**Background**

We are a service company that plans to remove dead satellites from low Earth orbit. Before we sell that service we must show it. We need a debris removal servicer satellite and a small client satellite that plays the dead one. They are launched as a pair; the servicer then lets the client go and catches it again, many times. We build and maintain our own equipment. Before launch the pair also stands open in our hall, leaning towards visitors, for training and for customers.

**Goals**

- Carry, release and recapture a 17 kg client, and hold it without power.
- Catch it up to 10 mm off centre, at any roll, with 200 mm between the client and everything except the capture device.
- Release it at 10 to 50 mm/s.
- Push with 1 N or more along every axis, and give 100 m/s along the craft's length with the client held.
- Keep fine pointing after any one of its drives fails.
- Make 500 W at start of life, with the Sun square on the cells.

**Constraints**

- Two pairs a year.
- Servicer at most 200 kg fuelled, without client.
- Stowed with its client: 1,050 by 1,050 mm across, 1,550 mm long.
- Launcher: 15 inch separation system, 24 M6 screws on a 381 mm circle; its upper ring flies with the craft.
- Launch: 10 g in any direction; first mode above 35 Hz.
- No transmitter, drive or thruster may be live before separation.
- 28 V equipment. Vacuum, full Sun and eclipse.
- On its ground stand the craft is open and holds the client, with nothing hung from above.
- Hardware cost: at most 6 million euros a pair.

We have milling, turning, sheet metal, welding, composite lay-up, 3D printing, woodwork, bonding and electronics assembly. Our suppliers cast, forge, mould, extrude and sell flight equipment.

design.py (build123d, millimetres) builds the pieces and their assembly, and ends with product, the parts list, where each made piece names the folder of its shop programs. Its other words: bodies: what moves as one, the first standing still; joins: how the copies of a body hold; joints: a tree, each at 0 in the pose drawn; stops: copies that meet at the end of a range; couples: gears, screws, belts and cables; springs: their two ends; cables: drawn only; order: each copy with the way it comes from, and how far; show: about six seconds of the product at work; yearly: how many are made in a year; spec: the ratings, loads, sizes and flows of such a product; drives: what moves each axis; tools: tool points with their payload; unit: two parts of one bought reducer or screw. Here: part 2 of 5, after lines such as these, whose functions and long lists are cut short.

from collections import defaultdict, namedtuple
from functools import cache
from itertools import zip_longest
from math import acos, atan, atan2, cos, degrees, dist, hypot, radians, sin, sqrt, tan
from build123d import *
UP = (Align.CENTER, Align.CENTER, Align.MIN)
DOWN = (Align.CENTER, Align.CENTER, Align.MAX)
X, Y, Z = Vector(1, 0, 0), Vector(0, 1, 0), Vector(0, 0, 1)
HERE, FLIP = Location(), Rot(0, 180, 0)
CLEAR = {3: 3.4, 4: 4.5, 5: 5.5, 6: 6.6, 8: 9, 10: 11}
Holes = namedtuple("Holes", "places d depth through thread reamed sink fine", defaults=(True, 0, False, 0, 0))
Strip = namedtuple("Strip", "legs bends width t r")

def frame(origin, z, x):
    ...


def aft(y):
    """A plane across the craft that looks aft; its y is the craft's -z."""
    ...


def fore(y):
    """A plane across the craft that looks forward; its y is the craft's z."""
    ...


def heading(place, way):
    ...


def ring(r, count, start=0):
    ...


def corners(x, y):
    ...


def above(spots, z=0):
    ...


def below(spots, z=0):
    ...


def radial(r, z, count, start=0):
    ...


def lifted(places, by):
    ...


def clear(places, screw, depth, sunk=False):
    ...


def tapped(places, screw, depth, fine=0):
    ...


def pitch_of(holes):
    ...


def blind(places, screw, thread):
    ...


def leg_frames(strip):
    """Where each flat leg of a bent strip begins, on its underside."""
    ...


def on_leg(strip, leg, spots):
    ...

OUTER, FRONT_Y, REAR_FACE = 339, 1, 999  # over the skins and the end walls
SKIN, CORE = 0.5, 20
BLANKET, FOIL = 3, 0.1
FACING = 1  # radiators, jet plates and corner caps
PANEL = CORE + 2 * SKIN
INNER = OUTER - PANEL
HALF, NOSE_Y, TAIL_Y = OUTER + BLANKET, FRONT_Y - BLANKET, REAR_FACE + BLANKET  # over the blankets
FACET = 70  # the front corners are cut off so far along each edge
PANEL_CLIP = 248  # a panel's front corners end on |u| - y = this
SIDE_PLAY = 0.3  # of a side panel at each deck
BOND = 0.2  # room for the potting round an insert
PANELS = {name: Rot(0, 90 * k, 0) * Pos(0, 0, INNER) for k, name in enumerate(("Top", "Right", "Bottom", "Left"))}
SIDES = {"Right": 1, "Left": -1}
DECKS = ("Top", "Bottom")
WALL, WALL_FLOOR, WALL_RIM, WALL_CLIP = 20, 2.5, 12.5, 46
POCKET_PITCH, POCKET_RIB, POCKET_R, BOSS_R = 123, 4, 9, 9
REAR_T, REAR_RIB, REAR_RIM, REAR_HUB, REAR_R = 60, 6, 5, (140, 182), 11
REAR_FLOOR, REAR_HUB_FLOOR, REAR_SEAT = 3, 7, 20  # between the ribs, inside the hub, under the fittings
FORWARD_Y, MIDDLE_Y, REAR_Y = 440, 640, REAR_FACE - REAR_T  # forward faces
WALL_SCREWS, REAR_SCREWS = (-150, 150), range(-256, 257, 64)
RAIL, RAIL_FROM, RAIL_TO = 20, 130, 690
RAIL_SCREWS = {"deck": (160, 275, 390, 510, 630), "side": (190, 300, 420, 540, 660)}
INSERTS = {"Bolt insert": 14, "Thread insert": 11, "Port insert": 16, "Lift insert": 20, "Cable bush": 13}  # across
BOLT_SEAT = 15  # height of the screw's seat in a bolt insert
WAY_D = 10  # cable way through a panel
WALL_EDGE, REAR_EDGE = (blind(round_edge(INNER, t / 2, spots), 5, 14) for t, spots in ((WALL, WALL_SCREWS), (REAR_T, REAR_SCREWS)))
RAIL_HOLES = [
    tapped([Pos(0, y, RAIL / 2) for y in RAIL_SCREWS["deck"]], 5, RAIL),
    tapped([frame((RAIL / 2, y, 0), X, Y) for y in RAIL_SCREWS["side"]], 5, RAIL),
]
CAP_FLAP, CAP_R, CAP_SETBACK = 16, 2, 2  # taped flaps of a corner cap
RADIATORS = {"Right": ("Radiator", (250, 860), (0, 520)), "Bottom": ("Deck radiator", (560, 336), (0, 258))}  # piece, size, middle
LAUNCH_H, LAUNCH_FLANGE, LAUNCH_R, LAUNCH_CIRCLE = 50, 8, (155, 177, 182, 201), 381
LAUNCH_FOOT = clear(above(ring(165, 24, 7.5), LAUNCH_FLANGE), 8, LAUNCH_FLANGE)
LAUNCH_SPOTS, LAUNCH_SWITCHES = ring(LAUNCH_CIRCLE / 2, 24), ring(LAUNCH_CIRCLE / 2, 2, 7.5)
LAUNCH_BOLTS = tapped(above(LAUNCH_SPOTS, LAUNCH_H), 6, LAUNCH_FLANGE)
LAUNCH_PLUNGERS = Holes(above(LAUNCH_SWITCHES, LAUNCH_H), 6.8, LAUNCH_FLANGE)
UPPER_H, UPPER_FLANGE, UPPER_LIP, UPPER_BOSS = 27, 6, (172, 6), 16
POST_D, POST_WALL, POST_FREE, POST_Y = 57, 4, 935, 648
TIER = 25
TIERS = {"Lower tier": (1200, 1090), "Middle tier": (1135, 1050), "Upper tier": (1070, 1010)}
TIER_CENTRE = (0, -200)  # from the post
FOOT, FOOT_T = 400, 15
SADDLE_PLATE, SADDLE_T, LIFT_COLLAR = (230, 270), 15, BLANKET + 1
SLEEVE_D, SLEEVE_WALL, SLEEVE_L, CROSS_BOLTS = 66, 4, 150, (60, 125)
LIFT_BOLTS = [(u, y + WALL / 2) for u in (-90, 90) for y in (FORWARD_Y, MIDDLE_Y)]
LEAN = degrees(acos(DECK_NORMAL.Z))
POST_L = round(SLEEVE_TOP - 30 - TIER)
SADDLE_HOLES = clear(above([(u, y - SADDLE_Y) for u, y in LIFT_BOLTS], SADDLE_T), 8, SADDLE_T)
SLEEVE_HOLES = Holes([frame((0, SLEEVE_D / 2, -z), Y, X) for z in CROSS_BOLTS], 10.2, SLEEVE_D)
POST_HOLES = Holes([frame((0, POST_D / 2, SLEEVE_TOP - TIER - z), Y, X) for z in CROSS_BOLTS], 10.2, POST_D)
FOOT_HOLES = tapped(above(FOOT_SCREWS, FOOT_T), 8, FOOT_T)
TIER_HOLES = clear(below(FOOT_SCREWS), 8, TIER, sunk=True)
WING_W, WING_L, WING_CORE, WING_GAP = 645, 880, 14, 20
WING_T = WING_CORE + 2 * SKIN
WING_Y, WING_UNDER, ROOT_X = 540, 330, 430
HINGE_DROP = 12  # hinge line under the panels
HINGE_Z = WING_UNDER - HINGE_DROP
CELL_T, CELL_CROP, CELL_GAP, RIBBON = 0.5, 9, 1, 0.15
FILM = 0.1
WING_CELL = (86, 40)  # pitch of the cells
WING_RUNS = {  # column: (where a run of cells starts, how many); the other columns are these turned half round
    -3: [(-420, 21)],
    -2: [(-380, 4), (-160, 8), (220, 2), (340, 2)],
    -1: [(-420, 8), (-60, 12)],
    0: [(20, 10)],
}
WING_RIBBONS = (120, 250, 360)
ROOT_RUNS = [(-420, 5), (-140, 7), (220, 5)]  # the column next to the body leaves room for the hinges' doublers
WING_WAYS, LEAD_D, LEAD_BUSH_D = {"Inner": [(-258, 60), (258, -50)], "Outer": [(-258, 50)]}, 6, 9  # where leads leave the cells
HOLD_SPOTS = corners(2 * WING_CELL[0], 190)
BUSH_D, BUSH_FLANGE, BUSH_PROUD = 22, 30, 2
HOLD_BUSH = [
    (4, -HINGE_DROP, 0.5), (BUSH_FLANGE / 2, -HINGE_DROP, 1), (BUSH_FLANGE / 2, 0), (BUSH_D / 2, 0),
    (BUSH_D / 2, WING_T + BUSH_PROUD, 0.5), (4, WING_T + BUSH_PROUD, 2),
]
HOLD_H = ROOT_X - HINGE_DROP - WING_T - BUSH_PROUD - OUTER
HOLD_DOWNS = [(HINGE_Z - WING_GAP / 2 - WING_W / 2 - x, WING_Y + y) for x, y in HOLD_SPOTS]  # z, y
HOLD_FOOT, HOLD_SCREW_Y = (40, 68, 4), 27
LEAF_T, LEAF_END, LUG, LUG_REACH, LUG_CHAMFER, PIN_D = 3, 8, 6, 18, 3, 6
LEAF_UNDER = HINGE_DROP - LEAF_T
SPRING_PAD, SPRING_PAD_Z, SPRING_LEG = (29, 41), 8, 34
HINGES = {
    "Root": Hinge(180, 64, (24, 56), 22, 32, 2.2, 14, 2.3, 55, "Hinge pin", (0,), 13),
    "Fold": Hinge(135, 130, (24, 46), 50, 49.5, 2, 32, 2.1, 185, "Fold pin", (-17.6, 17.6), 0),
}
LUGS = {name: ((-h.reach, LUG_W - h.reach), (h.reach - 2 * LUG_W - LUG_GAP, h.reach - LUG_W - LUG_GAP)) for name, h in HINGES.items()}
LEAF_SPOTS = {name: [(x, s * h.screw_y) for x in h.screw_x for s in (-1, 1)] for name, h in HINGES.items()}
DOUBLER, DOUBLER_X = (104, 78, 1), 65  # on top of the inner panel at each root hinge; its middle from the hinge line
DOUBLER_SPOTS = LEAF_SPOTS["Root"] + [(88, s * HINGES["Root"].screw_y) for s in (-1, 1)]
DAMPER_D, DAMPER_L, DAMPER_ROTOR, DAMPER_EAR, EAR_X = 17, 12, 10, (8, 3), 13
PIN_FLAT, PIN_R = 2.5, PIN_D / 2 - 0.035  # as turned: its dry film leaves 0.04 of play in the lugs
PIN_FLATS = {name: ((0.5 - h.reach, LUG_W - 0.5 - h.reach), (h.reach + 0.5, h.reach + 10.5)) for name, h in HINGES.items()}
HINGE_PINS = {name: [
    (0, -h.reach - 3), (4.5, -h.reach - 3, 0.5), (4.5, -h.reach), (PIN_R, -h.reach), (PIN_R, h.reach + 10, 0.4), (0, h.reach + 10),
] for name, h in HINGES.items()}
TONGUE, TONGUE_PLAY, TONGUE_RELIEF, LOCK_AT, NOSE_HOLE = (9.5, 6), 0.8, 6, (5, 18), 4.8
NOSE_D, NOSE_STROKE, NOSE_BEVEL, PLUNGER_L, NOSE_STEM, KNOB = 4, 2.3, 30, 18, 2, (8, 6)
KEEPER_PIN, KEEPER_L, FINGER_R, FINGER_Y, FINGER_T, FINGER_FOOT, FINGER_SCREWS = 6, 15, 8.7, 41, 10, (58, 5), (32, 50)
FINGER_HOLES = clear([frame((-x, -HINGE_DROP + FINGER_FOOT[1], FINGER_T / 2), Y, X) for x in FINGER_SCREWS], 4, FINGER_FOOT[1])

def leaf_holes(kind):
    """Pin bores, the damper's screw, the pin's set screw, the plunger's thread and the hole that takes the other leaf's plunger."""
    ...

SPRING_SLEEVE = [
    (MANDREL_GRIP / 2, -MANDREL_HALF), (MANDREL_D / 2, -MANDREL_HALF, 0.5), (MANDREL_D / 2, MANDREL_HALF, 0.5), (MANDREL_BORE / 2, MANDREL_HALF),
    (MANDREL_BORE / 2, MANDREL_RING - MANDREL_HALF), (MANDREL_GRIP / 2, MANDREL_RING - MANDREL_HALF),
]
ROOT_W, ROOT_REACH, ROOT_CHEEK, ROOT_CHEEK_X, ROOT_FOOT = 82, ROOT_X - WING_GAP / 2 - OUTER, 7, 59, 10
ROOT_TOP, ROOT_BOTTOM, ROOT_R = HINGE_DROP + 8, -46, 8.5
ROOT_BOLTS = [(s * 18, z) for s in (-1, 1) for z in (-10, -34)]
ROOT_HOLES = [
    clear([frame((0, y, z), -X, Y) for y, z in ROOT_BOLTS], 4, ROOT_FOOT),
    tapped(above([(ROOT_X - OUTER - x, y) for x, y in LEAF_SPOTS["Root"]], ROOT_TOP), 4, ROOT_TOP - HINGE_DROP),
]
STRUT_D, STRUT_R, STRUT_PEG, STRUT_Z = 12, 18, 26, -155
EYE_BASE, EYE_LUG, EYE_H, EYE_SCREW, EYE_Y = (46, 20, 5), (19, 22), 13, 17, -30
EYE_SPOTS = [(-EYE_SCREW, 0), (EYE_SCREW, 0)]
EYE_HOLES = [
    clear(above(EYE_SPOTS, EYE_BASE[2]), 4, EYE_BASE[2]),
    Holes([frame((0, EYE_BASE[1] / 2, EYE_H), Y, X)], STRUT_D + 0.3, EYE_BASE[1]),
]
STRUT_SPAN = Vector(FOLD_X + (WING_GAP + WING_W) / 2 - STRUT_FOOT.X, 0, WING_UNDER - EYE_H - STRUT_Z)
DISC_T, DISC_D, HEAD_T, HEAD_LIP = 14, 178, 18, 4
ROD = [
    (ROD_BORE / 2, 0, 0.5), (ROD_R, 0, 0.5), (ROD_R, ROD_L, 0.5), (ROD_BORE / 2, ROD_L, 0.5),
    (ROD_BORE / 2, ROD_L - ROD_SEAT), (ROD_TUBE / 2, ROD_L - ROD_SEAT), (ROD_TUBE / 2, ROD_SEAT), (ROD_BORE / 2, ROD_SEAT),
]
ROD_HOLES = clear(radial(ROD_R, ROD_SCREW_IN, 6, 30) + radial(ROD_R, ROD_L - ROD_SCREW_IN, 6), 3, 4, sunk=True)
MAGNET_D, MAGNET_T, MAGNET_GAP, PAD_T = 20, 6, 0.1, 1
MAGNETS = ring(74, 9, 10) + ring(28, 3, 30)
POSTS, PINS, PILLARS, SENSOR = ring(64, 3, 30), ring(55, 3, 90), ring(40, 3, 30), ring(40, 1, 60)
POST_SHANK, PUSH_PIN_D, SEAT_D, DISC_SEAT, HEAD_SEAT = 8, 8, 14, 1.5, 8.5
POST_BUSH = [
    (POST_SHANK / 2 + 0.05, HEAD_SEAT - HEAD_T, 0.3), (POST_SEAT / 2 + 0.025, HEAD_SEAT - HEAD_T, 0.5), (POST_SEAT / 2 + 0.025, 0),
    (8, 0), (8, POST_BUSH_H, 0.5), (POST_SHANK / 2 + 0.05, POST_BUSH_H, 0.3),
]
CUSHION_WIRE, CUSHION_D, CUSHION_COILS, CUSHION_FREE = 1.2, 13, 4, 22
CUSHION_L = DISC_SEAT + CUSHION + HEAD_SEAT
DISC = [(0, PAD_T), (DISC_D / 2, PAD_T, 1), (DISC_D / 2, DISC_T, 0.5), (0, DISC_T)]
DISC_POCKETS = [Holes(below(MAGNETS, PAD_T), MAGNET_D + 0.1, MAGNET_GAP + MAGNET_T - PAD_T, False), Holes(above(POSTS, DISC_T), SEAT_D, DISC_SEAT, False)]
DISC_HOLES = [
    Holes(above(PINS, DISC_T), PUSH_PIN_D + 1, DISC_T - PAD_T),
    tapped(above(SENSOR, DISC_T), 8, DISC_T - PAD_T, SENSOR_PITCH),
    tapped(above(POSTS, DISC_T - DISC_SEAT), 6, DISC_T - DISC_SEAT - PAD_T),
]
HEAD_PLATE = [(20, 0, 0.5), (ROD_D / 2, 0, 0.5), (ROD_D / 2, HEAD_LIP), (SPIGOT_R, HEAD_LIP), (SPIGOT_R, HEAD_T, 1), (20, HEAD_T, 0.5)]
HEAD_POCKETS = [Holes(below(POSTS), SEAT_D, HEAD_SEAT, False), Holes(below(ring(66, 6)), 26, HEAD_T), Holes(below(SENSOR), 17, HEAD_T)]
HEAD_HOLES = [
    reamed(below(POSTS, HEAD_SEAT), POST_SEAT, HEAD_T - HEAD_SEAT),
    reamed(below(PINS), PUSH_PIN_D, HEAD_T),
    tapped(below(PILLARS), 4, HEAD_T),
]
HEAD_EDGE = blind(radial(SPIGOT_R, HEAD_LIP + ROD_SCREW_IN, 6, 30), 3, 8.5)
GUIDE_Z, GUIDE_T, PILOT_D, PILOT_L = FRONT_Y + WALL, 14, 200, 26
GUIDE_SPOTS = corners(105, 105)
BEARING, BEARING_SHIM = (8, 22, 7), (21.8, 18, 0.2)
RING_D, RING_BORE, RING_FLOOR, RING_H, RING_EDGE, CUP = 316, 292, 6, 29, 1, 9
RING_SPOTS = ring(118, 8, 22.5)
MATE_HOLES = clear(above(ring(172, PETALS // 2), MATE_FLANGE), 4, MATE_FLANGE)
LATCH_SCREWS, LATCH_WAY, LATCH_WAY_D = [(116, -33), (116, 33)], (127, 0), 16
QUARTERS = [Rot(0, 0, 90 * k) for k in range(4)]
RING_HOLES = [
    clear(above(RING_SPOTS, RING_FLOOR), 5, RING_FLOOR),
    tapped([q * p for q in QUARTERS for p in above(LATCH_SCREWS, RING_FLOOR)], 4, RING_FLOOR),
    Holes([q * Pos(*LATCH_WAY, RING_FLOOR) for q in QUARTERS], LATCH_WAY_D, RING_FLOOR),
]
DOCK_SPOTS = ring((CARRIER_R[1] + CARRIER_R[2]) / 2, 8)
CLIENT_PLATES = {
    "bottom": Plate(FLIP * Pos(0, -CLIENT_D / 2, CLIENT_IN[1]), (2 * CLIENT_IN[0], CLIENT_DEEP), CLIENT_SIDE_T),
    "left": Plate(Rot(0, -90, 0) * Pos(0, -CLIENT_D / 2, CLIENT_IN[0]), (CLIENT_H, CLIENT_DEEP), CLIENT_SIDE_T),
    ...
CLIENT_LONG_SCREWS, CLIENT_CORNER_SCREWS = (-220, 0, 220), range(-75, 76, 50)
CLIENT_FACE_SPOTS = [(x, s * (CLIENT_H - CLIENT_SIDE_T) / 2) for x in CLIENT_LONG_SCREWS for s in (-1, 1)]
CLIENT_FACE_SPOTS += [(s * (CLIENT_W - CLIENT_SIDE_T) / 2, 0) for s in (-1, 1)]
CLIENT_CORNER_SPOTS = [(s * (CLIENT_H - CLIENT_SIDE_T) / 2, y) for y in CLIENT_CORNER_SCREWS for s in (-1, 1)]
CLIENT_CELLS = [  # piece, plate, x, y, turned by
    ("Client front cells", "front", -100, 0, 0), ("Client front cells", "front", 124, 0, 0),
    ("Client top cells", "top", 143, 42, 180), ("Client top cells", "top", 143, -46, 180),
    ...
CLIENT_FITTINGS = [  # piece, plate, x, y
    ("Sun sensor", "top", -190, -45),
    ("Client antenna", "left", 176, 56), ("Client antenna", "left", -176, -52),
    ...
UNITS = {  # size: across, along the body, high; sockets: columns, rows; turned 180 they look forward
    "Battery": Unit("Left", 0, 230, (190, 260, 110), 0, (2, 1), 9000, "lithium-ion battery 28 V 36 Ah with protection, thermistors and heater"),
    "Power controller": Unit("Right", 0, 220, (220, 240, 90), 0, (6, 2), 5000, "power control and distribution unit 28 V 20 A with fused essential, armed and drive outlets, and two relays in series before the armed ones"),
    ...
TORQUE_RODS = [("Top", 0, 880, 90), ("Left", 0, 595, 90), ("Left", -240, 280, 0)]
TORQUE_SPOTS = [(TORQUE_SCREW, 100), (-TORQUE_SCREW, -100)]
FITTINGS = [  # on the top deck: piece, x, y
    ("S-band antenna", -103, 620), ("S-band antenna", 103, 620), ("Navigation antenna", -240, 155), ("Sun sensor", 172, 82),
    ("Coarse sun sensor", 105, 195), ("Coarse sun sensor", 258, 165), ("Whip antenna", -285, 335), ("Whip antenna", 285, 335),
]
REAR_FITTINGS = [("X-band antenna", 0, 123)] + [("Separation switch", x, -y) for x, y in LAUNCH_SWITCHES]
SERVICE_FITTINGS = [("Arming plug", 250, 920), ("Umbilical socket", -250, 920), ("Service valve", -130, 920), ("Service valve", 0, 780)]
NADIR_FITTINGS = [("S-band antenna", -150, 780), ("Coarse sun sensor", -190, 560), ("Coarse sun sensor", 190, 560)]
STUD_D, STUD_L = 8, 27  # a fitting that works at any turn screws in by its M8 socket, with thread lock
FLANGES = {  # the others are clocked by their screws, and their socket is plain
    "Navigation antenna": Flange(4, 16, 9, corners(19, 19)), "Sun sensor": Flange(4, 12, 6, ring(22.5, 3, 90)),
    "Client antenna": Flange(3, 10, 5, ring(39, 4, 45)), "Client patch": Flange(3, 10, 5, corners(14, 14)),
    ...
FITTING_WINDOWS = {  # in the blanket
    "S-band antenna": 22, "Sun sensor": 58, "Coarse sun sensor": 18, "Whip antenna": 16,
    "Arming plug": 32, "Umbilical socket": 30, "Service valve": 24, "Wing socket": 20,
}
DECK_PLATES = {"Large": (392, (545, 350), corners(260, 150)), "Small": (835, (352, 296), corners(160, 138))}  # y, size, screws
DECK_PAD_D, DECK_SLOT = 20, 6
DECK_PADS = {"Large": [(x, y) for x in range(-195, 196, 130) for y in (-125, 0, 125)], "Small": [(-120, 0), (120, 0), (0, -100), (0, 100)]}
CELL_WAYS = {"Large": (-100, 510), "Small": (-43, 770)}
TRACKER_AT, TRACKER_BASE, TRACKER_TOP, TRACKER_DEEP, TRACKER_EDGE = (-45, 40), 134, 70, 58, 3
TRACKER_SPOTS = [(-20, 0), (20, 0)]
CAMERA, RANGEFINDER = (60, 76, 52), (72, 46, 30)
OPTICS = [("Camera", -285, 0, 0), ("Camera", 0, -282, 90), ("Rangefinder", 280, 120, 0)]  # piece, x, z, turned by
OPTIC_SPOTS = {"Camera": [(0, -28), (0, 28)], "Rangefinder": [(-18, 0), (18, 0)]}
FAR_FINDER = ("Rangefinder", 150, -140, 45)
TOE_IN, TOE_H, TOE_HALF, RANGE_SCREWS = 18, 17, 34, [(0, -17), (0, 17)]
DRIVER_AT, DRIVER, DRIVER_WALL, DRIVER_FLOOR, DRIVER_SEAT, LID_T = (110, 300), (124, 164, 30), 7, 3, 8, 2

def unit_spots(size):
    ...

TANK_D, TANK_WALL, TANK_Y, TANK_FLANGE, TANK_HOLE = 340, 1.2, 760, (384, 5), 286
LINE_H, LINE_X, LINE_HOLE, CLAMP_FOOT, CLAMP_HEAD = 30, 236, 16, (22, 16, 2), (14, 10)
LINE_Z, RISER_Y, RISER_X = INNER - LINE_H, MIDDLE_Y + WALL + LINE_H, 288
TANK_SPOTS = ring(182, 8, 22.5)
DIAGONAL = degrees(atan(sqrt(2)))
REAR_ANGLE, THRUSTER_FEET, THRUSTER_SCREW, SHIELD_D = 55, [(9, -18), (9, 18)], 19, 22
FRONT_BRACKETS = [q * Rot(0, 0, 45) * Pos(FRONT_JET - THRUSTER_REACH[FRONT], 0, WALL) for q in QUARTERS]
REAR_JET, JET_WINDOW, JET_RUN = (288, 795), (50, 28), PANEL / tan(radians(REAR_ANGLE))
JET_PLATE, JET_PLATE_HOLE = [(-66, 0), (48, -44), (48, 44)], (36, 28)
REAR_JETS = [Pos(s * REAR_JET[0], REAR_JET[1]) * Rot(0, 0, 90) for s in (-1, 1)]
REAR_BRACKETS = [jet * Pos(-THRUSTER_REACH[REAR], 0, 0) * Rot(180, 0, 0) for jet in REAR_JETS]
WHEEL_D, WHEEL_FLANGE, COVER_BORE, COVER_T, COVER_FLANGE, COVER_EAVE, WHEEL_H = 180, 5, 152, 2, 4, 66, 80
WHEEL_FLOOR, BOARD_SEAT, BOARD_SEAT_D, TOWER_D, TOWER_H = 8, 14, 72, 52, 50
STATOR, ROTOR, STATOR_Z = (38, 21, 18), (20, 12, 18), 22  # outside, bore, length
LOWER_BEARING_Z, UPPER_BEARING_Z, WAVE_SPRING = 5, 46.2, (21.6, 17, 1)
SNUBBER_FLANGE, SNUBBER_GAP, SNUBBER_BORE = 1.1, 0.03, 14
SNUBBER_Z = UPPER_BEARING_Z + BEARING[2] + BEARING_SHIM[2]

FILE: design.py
JOURNAL_D, SLIDE_D, BEARING_SEAT = BEARING[0] + 0.005, BEARING[0] - 0.005, BEARING[1] + 0.01  # k5, g5 and H6
CAP_TOP, CAP_FLANGE, CAP_SPIGOT, CLAMP_H = 8, 3, 3.8, 6
FLY_D, FLY_BORE, FLY_Z, FLY_RIM, FLY_WEB, FLY_HUB, SPOKES, SPOKE_W = 144, 124, 59, 26, 4, (22, 10), 6, 10
SPOKE_SPAN, SPOKE_R, FLY_SCREW_Z, FLY_SHAFT_D = (19, 59), 4.5, 7, BEARING[0]
CAP_SPOTS, WHEEL_BOARD_SPOTS, FEEDTHROUGH = ring(22.5, 3), ring(32, 3, 60), (68, 0)
COVER_SPOTS, WHEEL_SPOTS, WHEEL_BOARD = ring(84, 4), ring(84, 4, 45), (124, 54)
WHEEL_BASE = [
    (0, 0), (WHEEL_D / 2, 0, 0.5), (WHEEL_D / 2, WHEEL_FLANGE, 0.5), (COVER_BORE / 2 - 0.05, WHEEL_FLANGE), (COVER_BORE / 2 - 0.05, WHEEL_FLOOR, 0.5),
    (BOARD_SEAT_D / 2, WHEEL_FLOOR), (BOARD_SEAT_D / 2, BOARD_SEAT), (TOWER_D / 2, BOARD_SEAT), (TOWER_D / 2, TOWER_H, 0.5),
    (STATOR[0] / 2, TOWER_H, 0.5), (STATOR[0] / 2, STATOR_Z), (16, STATOR_Z), (16, 13), (BEARING_SEAT / 2, 13, 0.5),
    (BEARING_SEAT / 2, LOWER_BEARING_Z), (8, LOWER_BEARING_Z), (8, 3), (0, 3),
]
WHEEL_BASE_HOLES = [
    tapped(above(COVER_SPOTS, WHEEL_FLANGE), 4, WHEEL_FLANGE),
    clear(above(WHEEL_SPOTS, WHEEL_FLANGE), 4, WHEEL_FLANGE),
    blind(above(CAP_SPOTS, TOWER_H), 3, 7),
    blind(above(WHEEL_BOARD_SPOTS, BOARD_SEAT), 3, 8),
    tapped(above([FEEDTHROUGH], WHEEL_FLOOR), 10, WHEEL_FLOOR),
    Holes(radial(TOWER_D / 2, 18.5, 1, 120), 5, 10.5),
]
WAVE_TOP = SNUBBER_Z + SNUBBER_FLANGE + WAVE_SPRING[2] - TOWER_H
WHEEL_CAP = [
    (BEARING_SEAT / 2, -CAP_SPIGOT, 0.5), (STATOR[0] / 2 - 0.02, -CAP_SPIGOT, 0.5), (STATOR[0] / 2 - 0.02, 0), (TOWER_D / 2, 0), (TOWER_D / 2, CAP_FLANGE, 0.3),
    (15, CAP_FLANGE), (15, CAP_TOP, 0.5), (SNUBBER_BORE / 2, CAP_TOP), (SNUBBER_BORE / 2, WAVE_TOP), (BEARING_SEAT / 2, WAVE_TOP),
]
# The clamp holds the stator down, and catches the sprung bearing
STATOR_CLAMP = [(ROTOR[0] / 2 + 2, 0), (STATOR[0] / 2 - 0.05, 0, 0.5), (STATOR[0] / 2 - 0.05, CLAMP_H), (9.5, CLAMP_H), (9.5, 2.5)]
CAP_HOLES = clear(above(CAP_SPOTS, CAP_FLANGE), 3, CAP_FLANGE)
SHAFT_NUT_Z, LOCK_T, LOCK_PITCH = FLY_Z + FLY_HUB[1], 7, 1
SPACER_Z = UPPER_BEARING_Z + BEARING[2]
WHEEL_SPACER = [(FLY_SHAFT_D / 2, 0, 0.2), (6.25, 0, 0.2), (6.25, FLY_Z - SPACER_Z, 0.2), (FLY_SHAFT_D / 2, FLY_Z - SPACER_Z, 0.2)]
SHAFT_RELIEF, SHAFT_FLAT = (6.5, SHAFT_NUT_Z - 1.5, 2), (3.5, FLY_Z + 3, SHAFT_NUT_Z - 1)
WHEEL_SHAFT = [
    (0, LOWER_BEARING_Z), (JOURNAL_D / 2, LOWER_BEARING_Z, 0.4), (JOURNAL_D / 2, LOWER_BEARING_Z + BEARING[2]), (6, LOWER_BEARING_Z + BEARING[2]),
    (6, 14), (7, 14), (7, STATOR_Z), (ROTOR[1] / 2 - 0.02, STATOR_Z), (ROTOR[1] / 2 - 0.02, UPPER_BEARING_Z, 0.3), (SLIDE_D / 2, UPPER_BEARING_Z),
    (SLIDE_D / 2, SHAFT_NUT_Z + LOCK_T, 0.7), (0, SHAFT_NUT_Z + LOCK_T),
]
FLYWHEEL = [
    (FLY_SHAFT_D / 2, 0, 0.3), (FLY_BORE / 2, 0), (FLY_BORE / 2, FLY_WEB - FLY_RIM, 0.5), (FLY_D / 2, FLY_WEB - FLY_RIM, 0.5), (FLY_D / 2, FLY_WEB, 1),
    (FLY_HUB[0] / 2, FLY_WEB), (FLY_HUB[0] / 2, FLY_HUB[1], 0.5), (FLY_SHAFT_D / 2, FLY_HUB[1]),
]
FLY_SCREW = tapped(radial(FLY_HUB[0] / 2, FLY_SCREW_Z, 1), 3, 7.5)
O_RING, O_GROOVE = 2, (2.6, 1.5)
COVER_H = WHEEL_H - WHEEL_FLANGE
WHEEL_COVER = [
    (COVER_BORE / 2 + O_GROOVE[0], 0), (WHEEL_D / 2, 0, 0.5), (WHEEL_D / 2, COVER_FLANGE, 0.5), (COVER_BORE / 2 + COVER_T, COVER_FLANGE),
    (COVER_BORE / 2 + COVER_T, COVER_EAVE - WHEEL_FLANGE + COVER_T, 2), (16, COVER_H), (0, COVER_H), (0, COVER_H - COVER_T), (16, COVER_H - COVER_T),
    (COVER_BORE / 2, COVER_EAVE - WHEEL_FLANGE, 1), (COVER_BORE / 2, O_GROOVE[1], 0.3), (COVER_BORE / 2 + O_GROOVE[0], O_GROOVE[1]),
]
COVER_HOLES = clear(below(COVER_SPOTS + WHEEL_SPOTS), 4, COVER_FLANGE)
WHEEL_TILT, WHEEL_S, WEDGE_FROM = 30, 100, 112
WEDGE_BENDS = (WHEEL_TILT, -90 - WHEEL_TILT, 90)
WEDGE_BACK = leg_frames(Strip((30, 195, 0, 28), WEDGE_BENDS, 140, 4, 6))[3].position.Z
WEDGE = Strip((30, 195, WEDGE_BACK, 28), WEDGE_BENDS, 140, 4, 6)
WEDGE_HOLES = [(0, [(10, -50), (10, 50)], CLEAR[4]), (3, [(19, -50), (19, 50)], CLEAR[4]), (1, [(WHEEL_S + FEEDTHROUGH[0], 0)], 18)]
WEDGE_FEET = [place for leg, spots, _ in WEDGE_HOLES[:2] for place in on_leg(WEDGE, leg, spots)]
WEDGE_TAPS = tapped(on_leg(WEDGE, 1, [(WHEEL_S + x, y) for x, y in WHEEL_SPOTS]), 4, WEDGE.t)
WEDGES = [FLIP * q * Rot(0, 0, 45) * Pos(WEDGE_FROM, 0, 0) for q in QUARTERS]  # on the forward partition's flat face

# ---------------------------------------------------------------- where the holes of walls and panels lie


def spots_of(places):
    return [(place.position.X, place.position.Y) for place in places]


def inside(u, v, turn=0):
    """A seat on a panel's inner face."""
    return Pos(u, v) * FLIP * Rot(0, 0, turn)


def on_side(panel, z, y):
    return (-SIDES[panel] * z, y)


def unit_seat(unit):
    return inside(unit.u, unit.v, unit.turn) * Pos(0, 0, unit.raised)


*OPTIC_SEATS, FAR_SEAT = [Pos(x, -z) * FLIP * Rot(0, 0, turn) for _, x, z, turn in OPTICS + [FAR_FINDER]]
OPTIC_SCREWS = [spot for (name, *_), seat in zip(OPTICS, OPTIC_SEATS) for spot in spots_of(seat * p for p in above(OPTIC_SPOTS[name]))]
LATCH_WAYS = spots_of(Rot(180, 0, 0) * p for p in RING_HOLES[2].places)
LIFT_EDGE = blind([frame((u, -INNER, WALL / 2), -Y, X) for u, _ in LIFT_BOLTS[::2]], 8, 16)
LINE_HOLES = Holes(below(corners(LINE_X, LINE_Z)), LINE_HOLE, WALL_FLOOR)
Wall = namedtuple("Wall", "place bore pads holes edges windows")
WALLS = {  # pads: what the pockets leave standing, as (x, y, radius)
    "Front wall": Wall(
        aft(FRONT_Y), PILOT_D + 0.1,
        [(0, 0, 162)] + [(x, y, 58) for x, y in corners(268, 268)] + [(x, y, 60) for x, y in spots_of(OPTIC_SEATS)] + [(x, y, 50) for x, y in spots_of([FAR_SEAT])],
        [
            tapped(above(RING_SPOTS, WALL), 5, WALL), clear(above(OPTIC_SCREWS, WALL), 4, WALL),
            tapped(above(spots_of(b * p for b in FRONT_BRACKETS for p in above(THRUSTER_FEET)), WALL), 4, WALL),
            Holes(above(LATCH_WAYS, WALL), LATCH_WAY_D, WALL), Holes(above(spots_of(OPTIC_SEATS + [FAR_SEAT]), WALL), 12, WALL),
        ],
        [WALL_EDGE, clear(below(GUIDE_SPOTS), 5, WALL, sunk=True), blind([FAR_SEAT * p for p in above(RANGE_SCREWS)], 3, 11)], False),
    "Forward partition": Wall(
        fore(FORWARD_Y + WALL), 190,
        [(0, 0, 107)] + [(x, y, BOSS_R) for x, y in spots_of(w * p for w in WEDGES for p in WEDGE_FEET)],
        [tapped(above(spots_of(w * p for w in WEDGES for p in WEDGE_FEET), WALL), 4, WALL)], [WALL_EDGE, LIFT_EDGE, LINE_HOLES], True),
    "Aft partition": Wall(
        fore(MIDDLE_Y + WALL), TANK_HOLE,
        [(0, 0, TANK_HOLE / 2 + 12)] + [(x, y, BOSS_R) for x, y in TANK_SPOTS],
        [tapped(above(TANK_SPOTS, WALL), 5, WALL)], [WALL_EDGE, LIFT_EDGE, LINE_HOLES], True),
}
REAR_WALL, REAR_STUDS = fore(REAR_FACE), [fitting[1:] for fitting in REAR_FITTINGS]
REAR_HOLES = [blind(below(spots_of(LAUNCH_FOOT.places)), 8, 14), tapped(below(REAR_STUDS), STUD_D, REAR_SEAT), REAR_EDGE]
WING_WAY_Z = 270  # the wing's lead plugs into the side wall here
DECK_WAYS = [(TRACKER_AT[0] + s * 56, TRACKER_AT[1] + 62) for s in (-1, 1)] + list(CELL_WAYS.values())


def panel_fittings(name):
    return [("Wing socket", *on_side(name, WING_WAY_Z, WING_Y))] if name in SIDES else FITTINGS if name == "Top" else SERVICE_FITTINGS + NADIR_FITTINGS


def panel_holes(name):
    """The places of each kind of insert in a body panel."""
    deck, holes = name in DECKS, defaultdict(list)
    holes["Bolt insert"] += [(s * (INNER - RAIL / 2), y) for s in (-1, 1) for y in RAIL_SCREWS["deck" if deck else "side"]]
    holes["Bolt insert"] += [(u, y + WALL / 2) for u in WALL_SCREWS for y in (FRONT_Y, FORWARD_Y, MIDDLE_Y)] + [(u, REAR_Y + REAR_T / 2) for u in REAR_SCREWS]
    seats = [inside(u.u, u.v) * p for u in UNITS.values() if u.panel == name for p in above(unit_spots(u.size))]
    seats += [inside(u, v, turn) * p for panel, u, v, turn in TORQUE_RODS if panel == name for p in above(TORQUE_SPOTS)]
    if deck:
        seats += [bracket * p for bracket in REAR_BRACKETS for p in above(THRUSTER_FEET)]
    else:
        seats += above(on_side(name, z, y + s * HOLD_SCREW_Y) for z, y in HOLD_DOWNS for s in (-1, 1))
        seats += above(on_side(name, HINGE_Z + z, WING_Y + s * HINGES["Root"].y + y) for y, z in ROOT_BOLTS for s in (-1, 1))
        seats += above(on_side(name, STRUT_Z + x, WING_Y + EYE_Y) for x, _ in EYE_SPOTS)
        holes["Cable bush"] += [on_side(name, z, y) for z, y in HOLD_DOWNS]
    if name == "Top":
        seats += [inside(*DRIVER_AT) * p for p in above(unit_spots(DRIVER))] + [Pos(*TRACKER_AT) * p for p in above(TRACKER_SPOTS)]
        seats += [Pos(0, y) * p for y, _, spots in DECK_PLATES.values() for p in above(spots)]
        holes["Cable bush"] += DECK_WAYS
    if name == "Bottom":
        holes["Lift insert"] += LIFT_BOLTS
    for fitting, u, v in panel_fittings(name):
        holes["Cable bush" if fitting in FLANGES else "Port insert"].append((u, v))
        seats += [Pos(u, v) * p for p in above(FLANGES[fitting].spots)] if fitting in FLANGES else []
    holes["Thread insert"] += spots_of(seats)
    return holes


def wing_inserts(outer):
    """Threaded inserts of a wing panel, whose x runs outboard from its middle."""
    reach = (WING_W + WING_GAP) / 2
    lines = [("Fold", -1)] if outer else [("Root", -1), ("Fold", 1)]
    patterns = {"Root": DOUBLER_SPOTS, "Fold": LEAF_SPOTS["Fold"]}
    spots = [(end * (reach - x), s * HINGES[kind].y + y) for kind, end in lines for x, y in patterns[kind] for s in (-1, 1)]
    return spots + (corners(EYE_SCREW, EYE_Y) + [(reach - x, HINGES["Root"].y + FINGER_Y) for x in FINGER_SCREWS] if outer else [])


def client_holes(name):
    (width, deep), t = CLIENT_PLATES[name][1:]
    holes = []
    for fitting, plate, x, y in CLIENT_FITTINGS:
        if plate == name and fitting in FLANGES:
            holes += [clear(above([(x, y)], t), STUD_D, t), tapped([Pos(x, y) * p for p in above(FLANGES[fitting].spots, t)], FLANGES[fitting].screw, t)]
        elif plate == name:
            holes += [tapped(above([(x, y)], t), STUD_D, t)]
    holes += [Holes(above([(x, y) for _, plate, x, y, _ in CLIENT_CELLS if plate == name], t), LEAD_D, t)]
    holes += [tapped(above(spots_of(inside(u.u, u.v) * p for u in UNITS.values() if u.panel == name for p in above(unit_spots(u.size))), t), 4, t)]
    edges = lambda spots: blind([frame((x, s * deep / 2, t / 2), s * Y, X) for x in spots for s in (-1, 1)], 3, 8)
    if name in ("top", "bottom"):
        holes += [blind([frame((s * width / 2, y, t / 2), s * X, Y) for y in CLIENT_CORNER_SCREWS for s in (-1, 1)], 3, 8), edges(CLIENT_LONG_SCREWS)]
    elif name in ("left", "right"):
        holes += [clear(above(CLIENT_CORNER_SPOTS, t), 3, t), edges([0])]
    else:
        holes += [clear(above(CLIENT_FACE_SPOTS, t), 3, t)]
    if name == "rear":
        holes += [tapped(above(spots_of(MATE_HOLES.places), t), 4, t), clear(above(DOCK_SPOTS, t), 4, t)]
    return [h for h in holes if h.places]


# ================================================================ features


def chamfered(profile):
    """The corners of a lathe profile; a third number chamfers that corner."""
    points = []
    for before, (r, z, *size), after in zip(profile[-1:] + profile[:-1], profile, profile[1:] + profile[:1]):
        for other in (before, after) if size else (None,):
            f = size[0] / dist((r, z), other[:2]) if size else 0
            points.append((r + f * (other[0] - r), z + f * (other[1] - z)) if size else (r, z))
    return points


def turn(profile, mode=Mode.ADD):
    with BuildSketch(Plane.XZ) as section:
        Polygon(*chamfered(profile), align=None)
    revolve(section.sketch, Axis.Z, mode=mode)


def groove(d, start, width):
    turn([(d / 2, start), (d, start), (d, start + width), (d / 2, start + width)], Mode.SUBTRACT)


def rod(d, start, end, at=(0, 0), mode=Mode.ADD):
    with Locations((*at, start)):
        Cylinder(d / 2, end - start, align=UP, mode=mode)


def bore(d, start, end, at=(0, 0)):
    rod(d, start, end, at, Mode.SUBTRACT)


def block(xs, ys, zs, mode=Mode.ADD):
    with Locations((xs[0], ys[0], zs[0])):
        Box(xs[1] - xs[0], ys[1] - ys[0], zs[1] - zs[0], align=Align.MIN, mode=mode)


def drill(*sets):
    """Threads stand at their major diameter."""
    for holes in sets:
        with Locations(*holes.places):
            Cylinder((holes.d - (pitch_of(holes) if holes.thread else 0)) / 2, holes.depth, align=DOWN, mode=Mode.SUBTRACT)
            if holes.thread:
                Cylinder(holes.d / 2, holes.thread, align=DOWN, mode=Mode.SUBTRACT)
            if holes.sink:
                Cone(0, holes.sink / 2, holes.sink / 2, align=DOWN, mode=Mode.SUBTRACT)


def circles(spots, d, mode=Mode.SUBTRACT):
    if spots:
        with Locations(*spots):
            Circle(d / 2, mode=mode)


def windows(spots, width, height):
    with Locations(*spots):
        RectangleRounded(width, height, 2, mode=Mode.SUBTRACT)


def clipped_square(half, clip):
    Polygon(*[p for q in QUARTERS for p in spots_of([q * Pos(half, half - clip), q * Pos(half - clip, half)])], align=None)


def clipped_panel(half, start, end, clip):
    Polygon((-clip - start, start), (clip + start, start), (half, half - clip), (half, end), (-half, end), (-half, half - clip), align=None)


def bend_out(at, width, t, r, angle):
    """The bend that begins on a place's yz plane."""
    section = at * Pos(0, 0, t / 2) * Face.make_rect(width, t, Plane.YZ)
    pivot = (at * Pos(0, 0, t + r if angle > 0 else -r)).position
    revolve(section, Axis(pivot, heading(at, -Y if angle > 0 else Y)), abs(angle))


def fold(strip, holes):
    for at, length, angle in zip_longest(leg_frames(strip), strip.legs, strip.bends):
        with Locations(at):
            Box(length, strip.width, strip.t, align=(Align.MIN, Align.CENTER, Align.MIN))
        if angle:
            bend_out(at * Pos(length, 0, 0), strip.width, strip.t, strip.r, angle)
    drill(*[Holes(on_leg(strip, leg, spots), d, strip.t) for leg, spots, d in holes])


def hexagon(across, start, end, mode=Mode.ADD):
    with BuildSketch(Plane.XY.offset(start)) as flats:
        RegularPolygon(across / 2, 6, major_radius=False)
    extrude(flats.sketch, end - start, mode=mode)


def turned(profile, *holes):
    with BuildPart() as piece:
        turn(profile)
        drill(*holes)
    return piece.part


def tube(outside, within, length):
    return turned([(within / 2, 0), (outside / 2, 0), (outside / 2, length), (within / 2, length)])


def sheet(outline, thickness, *holes):
    with BuildPart() as piece:
        extrude(outline, thickness, dir=Z)
        drill(*holes)
    return piece.part


# ================================================================ body


@cache
def panel_outline(name):
    with BuildSketch() as outline:
        clipped_panel(OUTER if name in DECKS else INNER - SIDE_PLAY, FRONT_Y, REAR_FACE, PANEL_CLIP)
        for kind, spots in panel_holes(name).items():
            circles(spots, INSERTS[kind] + BOND)
        if name in DECKS:
            with Locations(*[jet * Pos(JET_RUN / 2, 0) for jet in REAR_JETS]):
                SlotOverall(*JET_WINDOW, mode=Mode.SUBTRACT)
    return outline.sketch


@cache
def make_skin(name):
    return sheet(panel_outline(name), SKIN)


@cache
def make_core(name):
    return sheet(panel_outline(name), CORE)


@cache
def make_insert(name):
    with BuildPart() as piece:
        rod(INSERTS[name], 0, PANEL)
        bore({"Bolt insert": CLEAR[5], "Thread insert": 4, "Port insert": STUD_D, "Lift insert": CLEAR[8], "Cable bush": WAY_D}[name], 0, PANEL)
        if name == "Bolt insert":
            bore(9.5, BOLT_SEAT, PANEL)
        if name == "Lift insert":  # its collar stands through the blanket
            turn([(CLEAR[8] / 2, PANEL), (13, PANEL), (13, PANEL + LIFT_COLLAR), (CLEAR[8] / 2, PANEL + LIFT_COLLAR)])
    return piece.part


def milled(cells, r):
    """What a cutter of that radius clears of each cell."""
    return [face for cell in cells for face in offset(offset(cell, -r), r).faces()]


@cache
def make_wall(name):
    wall = WALLS[name]
    with BuildSketch() as grid:
        with GridLocations(POCKET_PITCH, POCKET_PITCH, 5, 5):
            Rectangle(POCKET_PITCH - POCKET_RIB, POCKET_PITCH - POCKET_RIB)
        with Locations(Rot(0, 0, 45)):
            Rectangle(*[(2 * INNER - WALL_CLIP) * sqrt(2) - 2 * WALL_RIM] * 2, mode=Mode.INTERSECT)
        for x, y, r in wall.pads:
            circles([(x, y)], 2 * r)
    pockets = milled([cell for cell in grid.faces() if cell.area > 4500], POCKET_R)
    ways = [face for face in pockets if wall.windows and any(face.is_inside(spot) for spot in ring(2 * POCKET_PITCH, 4))]
    with BuildPart() as piece:
        with BuildSketch():
            clipped_square(INNER, WALL_CLIP)
            Circle(wall.bore / 2, mode=Mode.SUBTRACT)
        extrude(amount=WALL)
        extrude([Pos(0, 0, WALL_FLOOR) * face for face in pockets], WALL, dir=Z, mode=Mode.SUBTRACT)
        if ways:
            extrude(ways, WALL, dir=Z, mode=Mode.SUBTRACT)
        drill(*wall.holes, *wall.edges)
    return piece.part


@cache
def make_rear_wall():
    with BuildSketch() as cells:
        clipped_square(INNER - REAR_RIM, WALL_CLIP)
        Circle(REAR_HUB[1], mode=Mode.SUBTRACT)
        for x, y in spots_of(REAR_EDGE.places):
            Rectangle(hypot(x, y), REAR_RIB, rotation=degrees(atan2(y, x)), align=(Align.MIN, Align.CENTER), mode=Mode.SUBTRACT)
        circles(spots_of(lifted(REAR_EDGE.places, -BOSS_R - 1)), 2 * BOSS_R)
        Circle(REAR_HUB[0])
    with BuildSketch() as beside_seats:
        add(cells.sketch)
        circles(REAR_STUDS, 3 * STUD_D)
    *bays, hub = beside_seats.faces().filter_by(lambda cell: cell.area > 500).sort_by(SortBy.AREA)
    pockets = {REAR_SEAT: milled(cells.faces(), REAR_R), REAR_HUB_FLOOR: milled([hub], REAR_R), REAR_FLOOR: milled(bays, REAR_R)}
    with BuildPart() as piece:
        with BuildSketch():
            clipped_square(INNER, WALL_CLIP)
        extrude(amount=REAR_T)
        for floor, faces in pockets.items():
            extrude([Pos(0, 0, floor) * face for face in faces], REAR_T, dir=Z, mode=Mode.SUBTRACT)
        drill(*REAR_HOLES)
    return piece.part


@cache
def make_corner_rail():
    with BuildPart() as piece:
        block((-RAIL / 2, RAIL / 2), (RAIL_FROM, RAIL_TO), (-RAIL / 2, RAIL / 2))
        drill(*RAIL_HOLES)
    return piece.part


@cache
def make_launcher_ring():
    foot, within, outside, flange = LAUNCH_R
    top = LAUNCH_H - LAUNCH_FLANGE
    section = [(foot, 0), (outside, 0), (outside, top), (flange, top), (flange, LAUNCH_H), (within, LAUNCH_H), (within, LAUNCH_FLANGE), (foot, LAUNCH_FLANGE)]
    return turned(section, LAUNCH_FOOT, LAUNCH_BOLTS, LAUNCH_PLUNGERS)


@cache
def make_upper_ring():
    (_, within, outside, flange), (lip, lip_t) = LAUNCH_R, UPPER_LIP
    with BuildPart() as piece:
        turn([(within, 0), (flange, 0), (flange, UPPER_FLANGE), (outside, UPPER_FLANGE), (outside, UPPER_H, 0.5),
              (lip, UPPER_H, 1), (lip, UPPER_H - lip_t + 2), (within, UPPER_H - lip_t)])
        for spot in LAUNCH_SWITCHES:
            rod(UPPER_BOSS, UPPER_FLANGE, UPPER_H, spot)
        drill(Holes(above(LAUNCH_SPOTS, UPPER_FLANGE), 6.8, UPPER_FLANGE), Holes(above(LAUNCH_SWITCHES, UPPER_H), 6.8, UPPER_H))
    return piece.part


@cache
def jet_plate_outline(margin=0):
    with BuildSketch() as outline:
        Polygon(*JET_PLATE, align=None)
        fillet(outline.vertices(), 5)
        if margin:
            offset(amount=margin)
    return outline.sketch


@cache
def make_jet_plate():
    with BuildSketch() as outline:
        add(jet_plate_outline())
        SlotOverall(*JET_PLATE_HOLE, mode=Mode.SUBTRACT)
    return sheet(outline.sketch, FACING)

def panel_blanket(name):
    with BuildSketch() as outline:
        clipped_panel(HALF if name in DECKS else OUTER, NOSE_Y, TAIL_Y, HALF - FACET - CAP_SETBACK - NOSE_Y)
        if name in DECKS:
            with Locations(*[jet * Pos(JET_RUN, 0) for jet in REAR_JETS]):
                add(jet_plate_outline(1), mode=Mode.SUBTRACT)
        else:
            windows([on_side(name, z, y) for z, y in HOLD_DOWNS], HOLD_FOOT[0] + 2, HOLD_FOOT[1] + 2)
            windows([on_side(name, HINGE_Z + ROOT_BOTTOM + 49, WING_Y + s * HINGES["Root"].y) for s in (-1, 1)], 100, ROOT_W + 2)
            windows([on_side(name, STRUT_Z, WING_Y + EYE_Y)], EYE_BASE[0] + 2, EYE_BASE[1] + 2)
        if name == "Top":
            windows([TRACKER_AT], TRACKER_BASE + 2, TRACKER_DEEP + 2)
            circles([(x, y + v) for v, _, spots in DECK_PLATES.values() for x, y in spots] + DECK_WAYS, WAY_D)
            circles([(x, y + DECK_PLATES[plate][0]) for plate, spots in DECK_PADS.items() for x, y in spots], DECK_PAD_D + 2)
        if name == "Bottom":
            circles(LIFT_BOLTS, 28)
        for fitting, u, v in panel_fittings(name):
            if fitting in FITTING_WINDOWS:
                circles([(u, v)], FITTING_WINDOWS[fitting])
            else:
                windows([(u, v)], *[side + 2 for side in FITTING_SHAPES[fitting][1][:2]])
        if name in RADIATORS:
            _, (width, length), middle = RADIATORS[name]
            windows([middle], width + 2, length + 2)
    return outline.sketch


def front_blanket():
    with BuildSketch() as outline:
        clipped_square(OUTER, FACET + CAP_SETBACK - 2 * BLANKET)
        Circle(RING_D / 2 + 1, mode=Mode.SUBTRACT)
        for name, x, z, turn_by in OPTICS + [FAR_FINDER]:
            size = CAMERA if name == "Camera" else RANGEFINDER
            windows([Pos(x, z) * Rot(0, 0, turn_by)], size[0] + 2, size[1] + 2)
    return outline.sketch


def rear_blanket():
    with BuildSketch() as outline:
        Rectangle(2 * OUTER, 2 * OUTER)
        Circle(LAUNCH_R[2] + 1, mode=Mode.SUBTRACT)
        circles(LAUNCH_SWITCHES, 22)
    return outline.sketch


@cache
def blanket_outline(name):
    return panel_blanket(name) if name in PANELS else front_blanket() if name == "Front" else rear_blanket()


@cache
def make_insulation(name):
    return sheet(blanket_outline(name), BLANKET - FOIL)


@cache
def make_blanket(name):
    return sheet(blanket_outline(name), FOIL)


CAP_IN = FACET / sqrt(6) - CAP_R * tan(radians(DIAGONAL / 2))  # from the cap's middle to its folds
CAP_FLAP_W = 2 * sqrt(3) * CAP_IN - 10


@cache
def make_corner_cap():
    with BuildPart() as piece:
        with BuildSketch():
            RegularPolygon(CAP_IN, 3, major_radius=False, rotation=60)
            Circle(SHIELD_D / 2 + 1, mode=Mode.SUBTRACT)
        extrude(amount=FACING)
        flap = Strip((CAP_IN, CAP_FLAP), (-DIAGONAL,), CAP_FLAP_W, FACING, CAP_R)
        for side in (Rot(0, 0, 120 * k) for k in range(3)):
            bend_out(side * Pos(CAP_IN, 0, 0), CAP_FLAP_W, FACING, CAP_R, -DIAGONAL)
            with Locations(side * leg_frames(flap)[1]):
                Box(CAP_FLAP, CAP_FLAP_W, FACING, align=(Align.MIN, Align.CENTER, Align.MIN))
    return piece.part


@cache
def make_radiator(panel):
    with BuildSketch() as outline:
        RectangleRounded(*RADIATORS[panel][1], 5)
    return sheet(outline.sketch, FACING)


# ================================================================ stand


@cache
def make_tier(name):
    with BuildSketch() as outline:
        with Locations(TIER_CENTRE):
            Rectangle(*TIERS[name])
        if name == "Middle tier":
            RectangleRounded(FOOT + 10, FOOT + 10, 12, mode=Mode.SUBTRACT)
        if name == "Upper tier":
            Circle(POST_D / 2 + 1, mode=Mode.SUBTRACT)
    return sheet(outline.sketch, TIER, *[TIER_HOLES] * (name == "Lower tier"))


@cache
def make_foot_plate():
    with BuildSketch() as outline:
        RectangleRounded(FOOT, FOOT, 12)
        Circle(POST_D / 2 + 0.05, mode=Mode.SUBTRACT)
    return sheet(outline.sketch, FOOT_T, FOOT_HOLES)


@cache
def make_post():
    return turned([(POST_D / 2 - POST_WALL, 0), (POST_D / 2, 0), (POST_D / 2, POST_L), (POST_D / 2 - POST_WALL, POST_L)], POST_HOLES)


@cache
def make_saddle_sleeve():
    with BuildPart() as piece:
        rod(SLEEVE_D, -SLEEVE_L, SLEEVE_D)
        bore(SLEEVE_D - 2 * SLEEVE_WALL, -SLEEVE_L, SLEEVE_D)
        split(bisect_by=Plane.XY.rotated((0, -LEAN, 0)), keep=Keep.BOTTOM)
        drill(SLEEVE_HOLES)
    return piece.part


@cache
def make_saddle_plate():
    with BuildSketch() as outline:
        RectangleRounded(*SADDLE_PLATE, 15)
    return sheet(outline.sketch, SADDLE_T, SADDLE_HOLES)


@cache
def make_strut():
    span = STRUT_SPAN.length
    with BuildPart() as piece:
        with BuildLine() as path:
            FilletPolyline((0, -STRUT_PEG), (0, STRUT_R), (span, STRUT_R), (span, -STRUT_PEG), radius=STRUT_R)
        with BuildSketch(Plane.XZ.offset(STRUT_PEG)):
            Circle(STRUT_D / 2)
        sweep(path=path.wire())
    return piece.part


@cache
def make_strut_eye():
    with BuildPart() as piece:
        Box(*EYE_BASE, align=UP)
        Box(EYE_LUG[0], EYE_BASE[1], EYE_LUG[1], align=UP)
        drill(*EYE_HOLES)
    return piece.part


# ================================================================ wings


@cache
def wing_outline(outer):
    with BuildSketch() as outline:
        RectangleRounded(WING_W, WING_L, 3)
        circles(wing_inserts(outer), INSERTS["Thread insert"] + BOND)
        circles(HOLD_SPOTS, BUSH_D + BOND)
        circles(WING_WAYS["Outer" if outer else "Inner"], LEAD_BUSH_D + BOND)
    return outline.sketch


@cache
def make_wing_skin(outer):
    return sheet(wing_outline(outer), SKIN)


@cache
def make_wing_core(outer):
    return sheet(wing_outline(outer), WING_CORE)


DOUBLERS = [(DOUBLER_X - (WING_W + WING_GAP) / 2, s * HINGES["Root"].y) for s in (-1, 1)]


@cache
def make_wing_film(outer):
    with BuildSketch() as outline:
        Rectangle(7 * WING_CELL[0] + 6, 21 * WING_CELL[1] + 6)
        circles(HOLD_SPOTS, BUSH_D + 2)
        circles(WING_WAYS["Outer" if outer else "Inner"], LEAD_D)
        if not outer:
            windows(DOUBLERS, DOUBLER[0] + 1, DOUBLER[1] + 1)
    return sheet(outline.sketch, FILM)


@cache
def make_doubler():
    with BuildSketch() as outline:
        RectangleRounded(*DOUBLER[:2], 3)
        circles([(x - DOUBLER_X, y) for x, y in DOUBLER_SPOTS], CLEAR[4])
    return sheet(outline.sketch, DOUBLER[2])


@cache
def make_wing_insert():
    return tube(INSERTS["Thread insert"], 4, WING_T)


@cache
def make_wing_cable_bush():
    return tube(LEAD_BUSH_D, LEAD_D, WING_T)


@cache
def make_hold_down_bush():
    return turned(HOLD_BUSH)


def cell_field(pitch, cells, ribbons):
    """Cropped cells (places) and the ribbons (x0, y0, x1, y1) that string them together."""
    w, h, crop = (pitch[0] - CELL_GAP) / 2, (pitch[1] - CELL_GAP) / 2, CELL_CROP
    with BuildPart() as piece:
        with BuildSketch():
            with Locations(*cells):
                Polygon((-w, -h), (w, -h), (w, h - crop), (w - crop, h), (crop - w, h), (-w, h - crop), align=None)
        extrude(amount=CELL_T)
        with BuildSketch():
            for x0, y0, x1, y1 in ribbons:
                with Locations(((x0 + x1) / 2, (y0 + y1) / 2)):
                    Rectangle(abs(x1 - x0) + 4, abs(y1 - y0) + 4)
        extrude(amount=RIBBON)
    return piece.part


def cell_grid(pitch, columns, rows, missing=()):
    xs = [(i - (columns - 1) / 2) * pitch[0] for i in range(columns)]
    ys = [(j - (rows - 1) / 2) * pitch[1] for j in range(rows)]
    first = lambda i: ys[(i, 0) in missing]
    cells = [Pos(x, y) for i, x in enumerate(xs) for j, y in enumerate(ys) if (i, j) not in missing]
    return cell_field(pitch, cells, [(x, first(i), x, ys[-1]) for i, x in enumerate(xs)] + [(xs[0], ys[-1], xs[-1], ys[-1])])


def grid_film(pitch, columns, rows, way=(0, 0)):
    """A little larger than the cells, with a hole for their lead."""
    with BuildSketch() as outline:
        Rectangle(columns * pitch[0] + 2, rows * pitch[1] + 2)
        circles([way], LEAD_D)
    return sheet(outline.sketch, FILM)


@cache
def make_wing_cells(outer):
    across, along = WING_CELL
    columns = [(s, column, some if outer or s * column != -3 else ROOT_RUNS) for column, some in WING_RUNS.items() for s in (1, -1)]
    runs = [(s, column * across, start, count) for s, column, some in columns for start, count in some]
    cells = [Pos(s * x, s * (start + (k + 0.5) * along)) * Rot(0, 0, 90 * (1 - s) + 180 * (k % 2)) for s, x, start, count in runs for k in range(count)]
    ribbons = [(s * x, s * (start + along / 2), s * x, s * (start + (count - 0.5) * along)) for s, x, start, count in runs]
    return cell_field(WING_CELL, cells, ribbons + [(-3 * across, s * y, 3 * across, s * y) for y in WING_RIBBONS for s in (1, -1)])


@cache
def make_leaf(kind, relief=True):
    half, pad = HINGES[kind].width / 2, LUGS[kind][1][0] + 1
    tongue = (half + TONGUE_PLAY, half + TONGUE_PLAY + TONGUE[1])
    with BuildPart() as piece:
        block((0, HINGES[kind].screw_x[-1] + LEAF_END), (-half, half), (LEAF_UNDER, HINGE_DROP))
        block((0, WING_GAP / 2), (-half, tongue[1]), (HINGE_DROP, 2 * HINGE_DROP))  # the stop bar
        block((-TONGUE[0], 0), tongue, (HINGE_DROP, 2 * HINGE_DROP))
        if relief:  # the cutter runs out here
            bore(TONGUE_RELIEF, HINGE_DROP, 2 * HINGE_DROP, (0, tongue[0] - TONGUE_RELIEF / 2))
        block(SPRING_PAD, (-pad, pad), (SPRING_PAD_Z, LEAF_UNDER))
        for start, end in LUGS[kind]:
            with BuildSketch(Plane.XZ.offset(-end)):
                Polygon((-LUG, LUG), (-LUG, LUG_CHAMFER - LUG), (LUG_CHAMFER - LUG, -LUG), (LUG_REACH - LUG_CHAMFER, -LUG),
                        (LUG_REACH, LUG_CHAMFER - LUG), (LUG_REACH, LEAF_UNDER), (0, LEAF_UNDER), (0, LUG), align=None)
            extrude(amount=end - start)
        drill(*leaf_holes(kind), clear(below(LEAF_SPOTS[kind], LEAF_UNDER), 4, LEAF_T))
    return piece.part


@cache
def make_hinge_pin(kind):
    with BuildPart() as piece:
        turn(HINGE_PINS[kind])
        for flat in PIN_FLATS[kind]:
            block((PIN_FLAT, PIN_D), (-PIN_D, PIN_D), flat, Mode.SUBTRACT)
    return piece.part


@cache
def make_damper_case():
    with BuildPart() as piece:
        with BuildSketch():
            SlotCenterPoint((EAR_X / 2, 0), (EAR_X, 0), DAMPER_EAR[0])
        extrude(amount=DAMPER_EAR[1])
        rod(DAMPER_D, 0, DAMPER_L)
        bore(DAMPER_ROTOR + 0.1, 0, DAMPER_L - 1)
        bore(CLEAR[3], 0, DAMPER_EAR[1], (EAR_X, 0))
    return piece.part


@cache
def make_damper_rotor():
    with BuildPart() as piece:
        rod(DAMPER_ROTOR, 0.6, DAMPER_L - 1.05)
        with BuildSketch():
            Circle(PIN_D / 2)
            with Locations((PIN_FLAT + 0.02 + PIN_D / 2, 0)):
                Rectangle(PIN_D, PIN_D, mode=Mode.SUBTRACT)
        extrude(amount=DAMPER_L - 1.5, mode=Mode.SUBTRACT)
    return piece.part


def plunger_chamber(length, tip):
    """The inside of a sprung plunger's case, from its mouth at z = 0 to its floor."""
    bore_r, room = tip / 2 + 0.02, tip / 2 + 0.4
    return [(bore_r, 0), (bore_r, -2), (room, -2), (room, 1 - length)]


def plunger_body(d, length, tip, stem_hole=0):
    return turned(plunger_chamber(length, tip) + [(stem_hole / 2, 1 - length), (stem_hole / 2, -length), (d / 2, -length, 0.3), (d / 2, 0)])


def plunger_tip(length, tip, stroke):
    """Its collar stops it at both ends of the case's chamber."""
    end = 1 - length + stroke
    return [(0, end), (tip / 2 + 0.35, end), (tip / 2 + 0.35, -2), (tip / 2, -2), (tip / 2, stroke), (0, stroke)]


@cache
def make_lock_plunger():
    return plunger_body(6, PLUNGER_L, NOSE_D, NOSE_STEM + 0.1)


@cache
def make_lock_nose():
    (d, length), back = KNOB, -PLUNGER_L - 0.2
    with BuildPart() as piece:
        turn(plunger_tip(PLUNGER_L, NOSE_D, NOSE_STROKE))
        rod(NOSE_STEM, back, 1 - PLUNGER_L + NOSE_STROKE)
        turn([(0, back - length), (d / 2, back - length, 0.5), (d / 2, back - length + 2), (d / 4, back - length + 3), (d / 4, back - 1), (3, back - 1), (3, back), (0, back)])
        split(bisect_by=Plane(Pos(NOSE_D / 2, 0, NOSE_STROKE) * Rot(0, -NOSE_BEVEL, 0)), keep=Keep.BOTTOM)
    return piece.part


@cache
def make_keeper_finger():
    length, foot = FINGER_FOOT
    with BuildSketch() as outline:
        Circle(FINGER_R)
        Polygon((-length, -HINGE_DROP), (-WING_GAP / 2, -HINGE_DROP), (0, 0), (-4, 7), (-24, foot - HINGE_DROP), (-length, foot - HINGE_DROP), align=None)
    return sheet(outline.sketch, FINGER_T, FINGER_HOLES)


@cache
def make_spring_sleeve():
    return turned(SPRING_SLEEVE)


@cache
def make_hinge_spring(kind):
    """Its axis is z; both legs leave the coil on its +x side."""
    hinge = HINGES[kind]
    r, half = SPRING_PAD_Z - hinge.wire / 2, hinge.turns * hinge.pitch / 2
    with BuildPart() as piece:
        rod(2 * r + hinge.wire, -half - hinge.wire / 2, half + hinge.wire / 2)
        bore(2 * r - hinge.wire, -2 * half, 2 * half)
        for s in (-1, 1):
            with Locations(frame((r - 0.02, 0, s * (half - 0.02)), s * Y, X)):
                Cylinder(hinge.wire / 2, SPRING_LEG, align=UP)
    return piece.part


@cache
def make_root_bracket():
    with BuildPart() as piece:
        block((0, ROOT_CHEEK_X), (-ROOT_W / 2, ROOT_W / 2), (ROOT_BOTTOM, HINGE_DROP))
        with BuildSketch(Plane.XY.offset(ROOT_BOTTOM)):
            with Locations((ROOT_FOOT + ROOT_REACH / 2, 0)):
                RectangleRounded(ROOT_REACH, ROOT_W - 2 * ROOT_CHEEK, ROOT_R)
        extrude(amount=HINGE_DROP - ROOT_BOTTOM, mode=Mode.SUBTRACT)
        block((0, ROOT_REACH), (-ROOT_W / 2, ROOT_W / 2), (HINGE_DROP, ROOT_TOP))
        drill(*ROOT_HOLES)
    return piece.part


# Its cord, which runs through the bushes of the folded wing and is burnt through to release it, is left out
@cache
def make_hold_down():
    with BuildPart() as piece:
        Box(*HOLD_FOOT, align=UP)
        Box(HOLD_FOOT[0], HOLD_FOOT[0], 30, align=UP)
        turn([(0, 30), (17, 30), (17, 46), (20, 46), (20, HOLD_H, 2), (5, HOLD_H), (4, HOLD_H - 6), (0, HOLD_H - 6)])
        drill(clear(above([(0, -HOLD_SCREW_Y), (0, HOLD_SCREW_Y)], HOLD_FOOT[2]), 4, HOLD_FOOT[2]))
    return piece.part


# ================================================================ capture unit


@cache
def make_capture_rod():
    return turned(ROD, ROD_HOLES)


@cache
def make_magnet_disc():
    return turned(DISC, *DISC_POCKETS, *DISC_HOLES)


@cache
def make_magnet():
    return turned([(0, 0), (MAGNET_D / 2, 0, 0.2), (MAGNET_D / 2, MAGNET_T, 0.2), (0, MAGNET_T)])


@cache
def make_contact_pad():
    with BuildSketch() as outline:
        Circle(DISC_D / 2 - 1)
        circles(MAGNETS, MAGNET_D + 0.6)
        circles(PINS + SENSOR, PUSH_PIN_D + 2)
    return sheet(outline.sketch, PAD_T)


@cache
def make_cushion_bush():
    return turned(POST_BUSH)


@cache
def make_head_plate():
    return turned(HEAD_PLATE, *HEAD_POCKETS, *HEAD_HOLES, HEAD_EDGE)


@cache
def make_cushion_spring():
    return tube(CUSHION_D, CUSHION_D - 2 * CUSHION_WIRE, CUSHION_L)
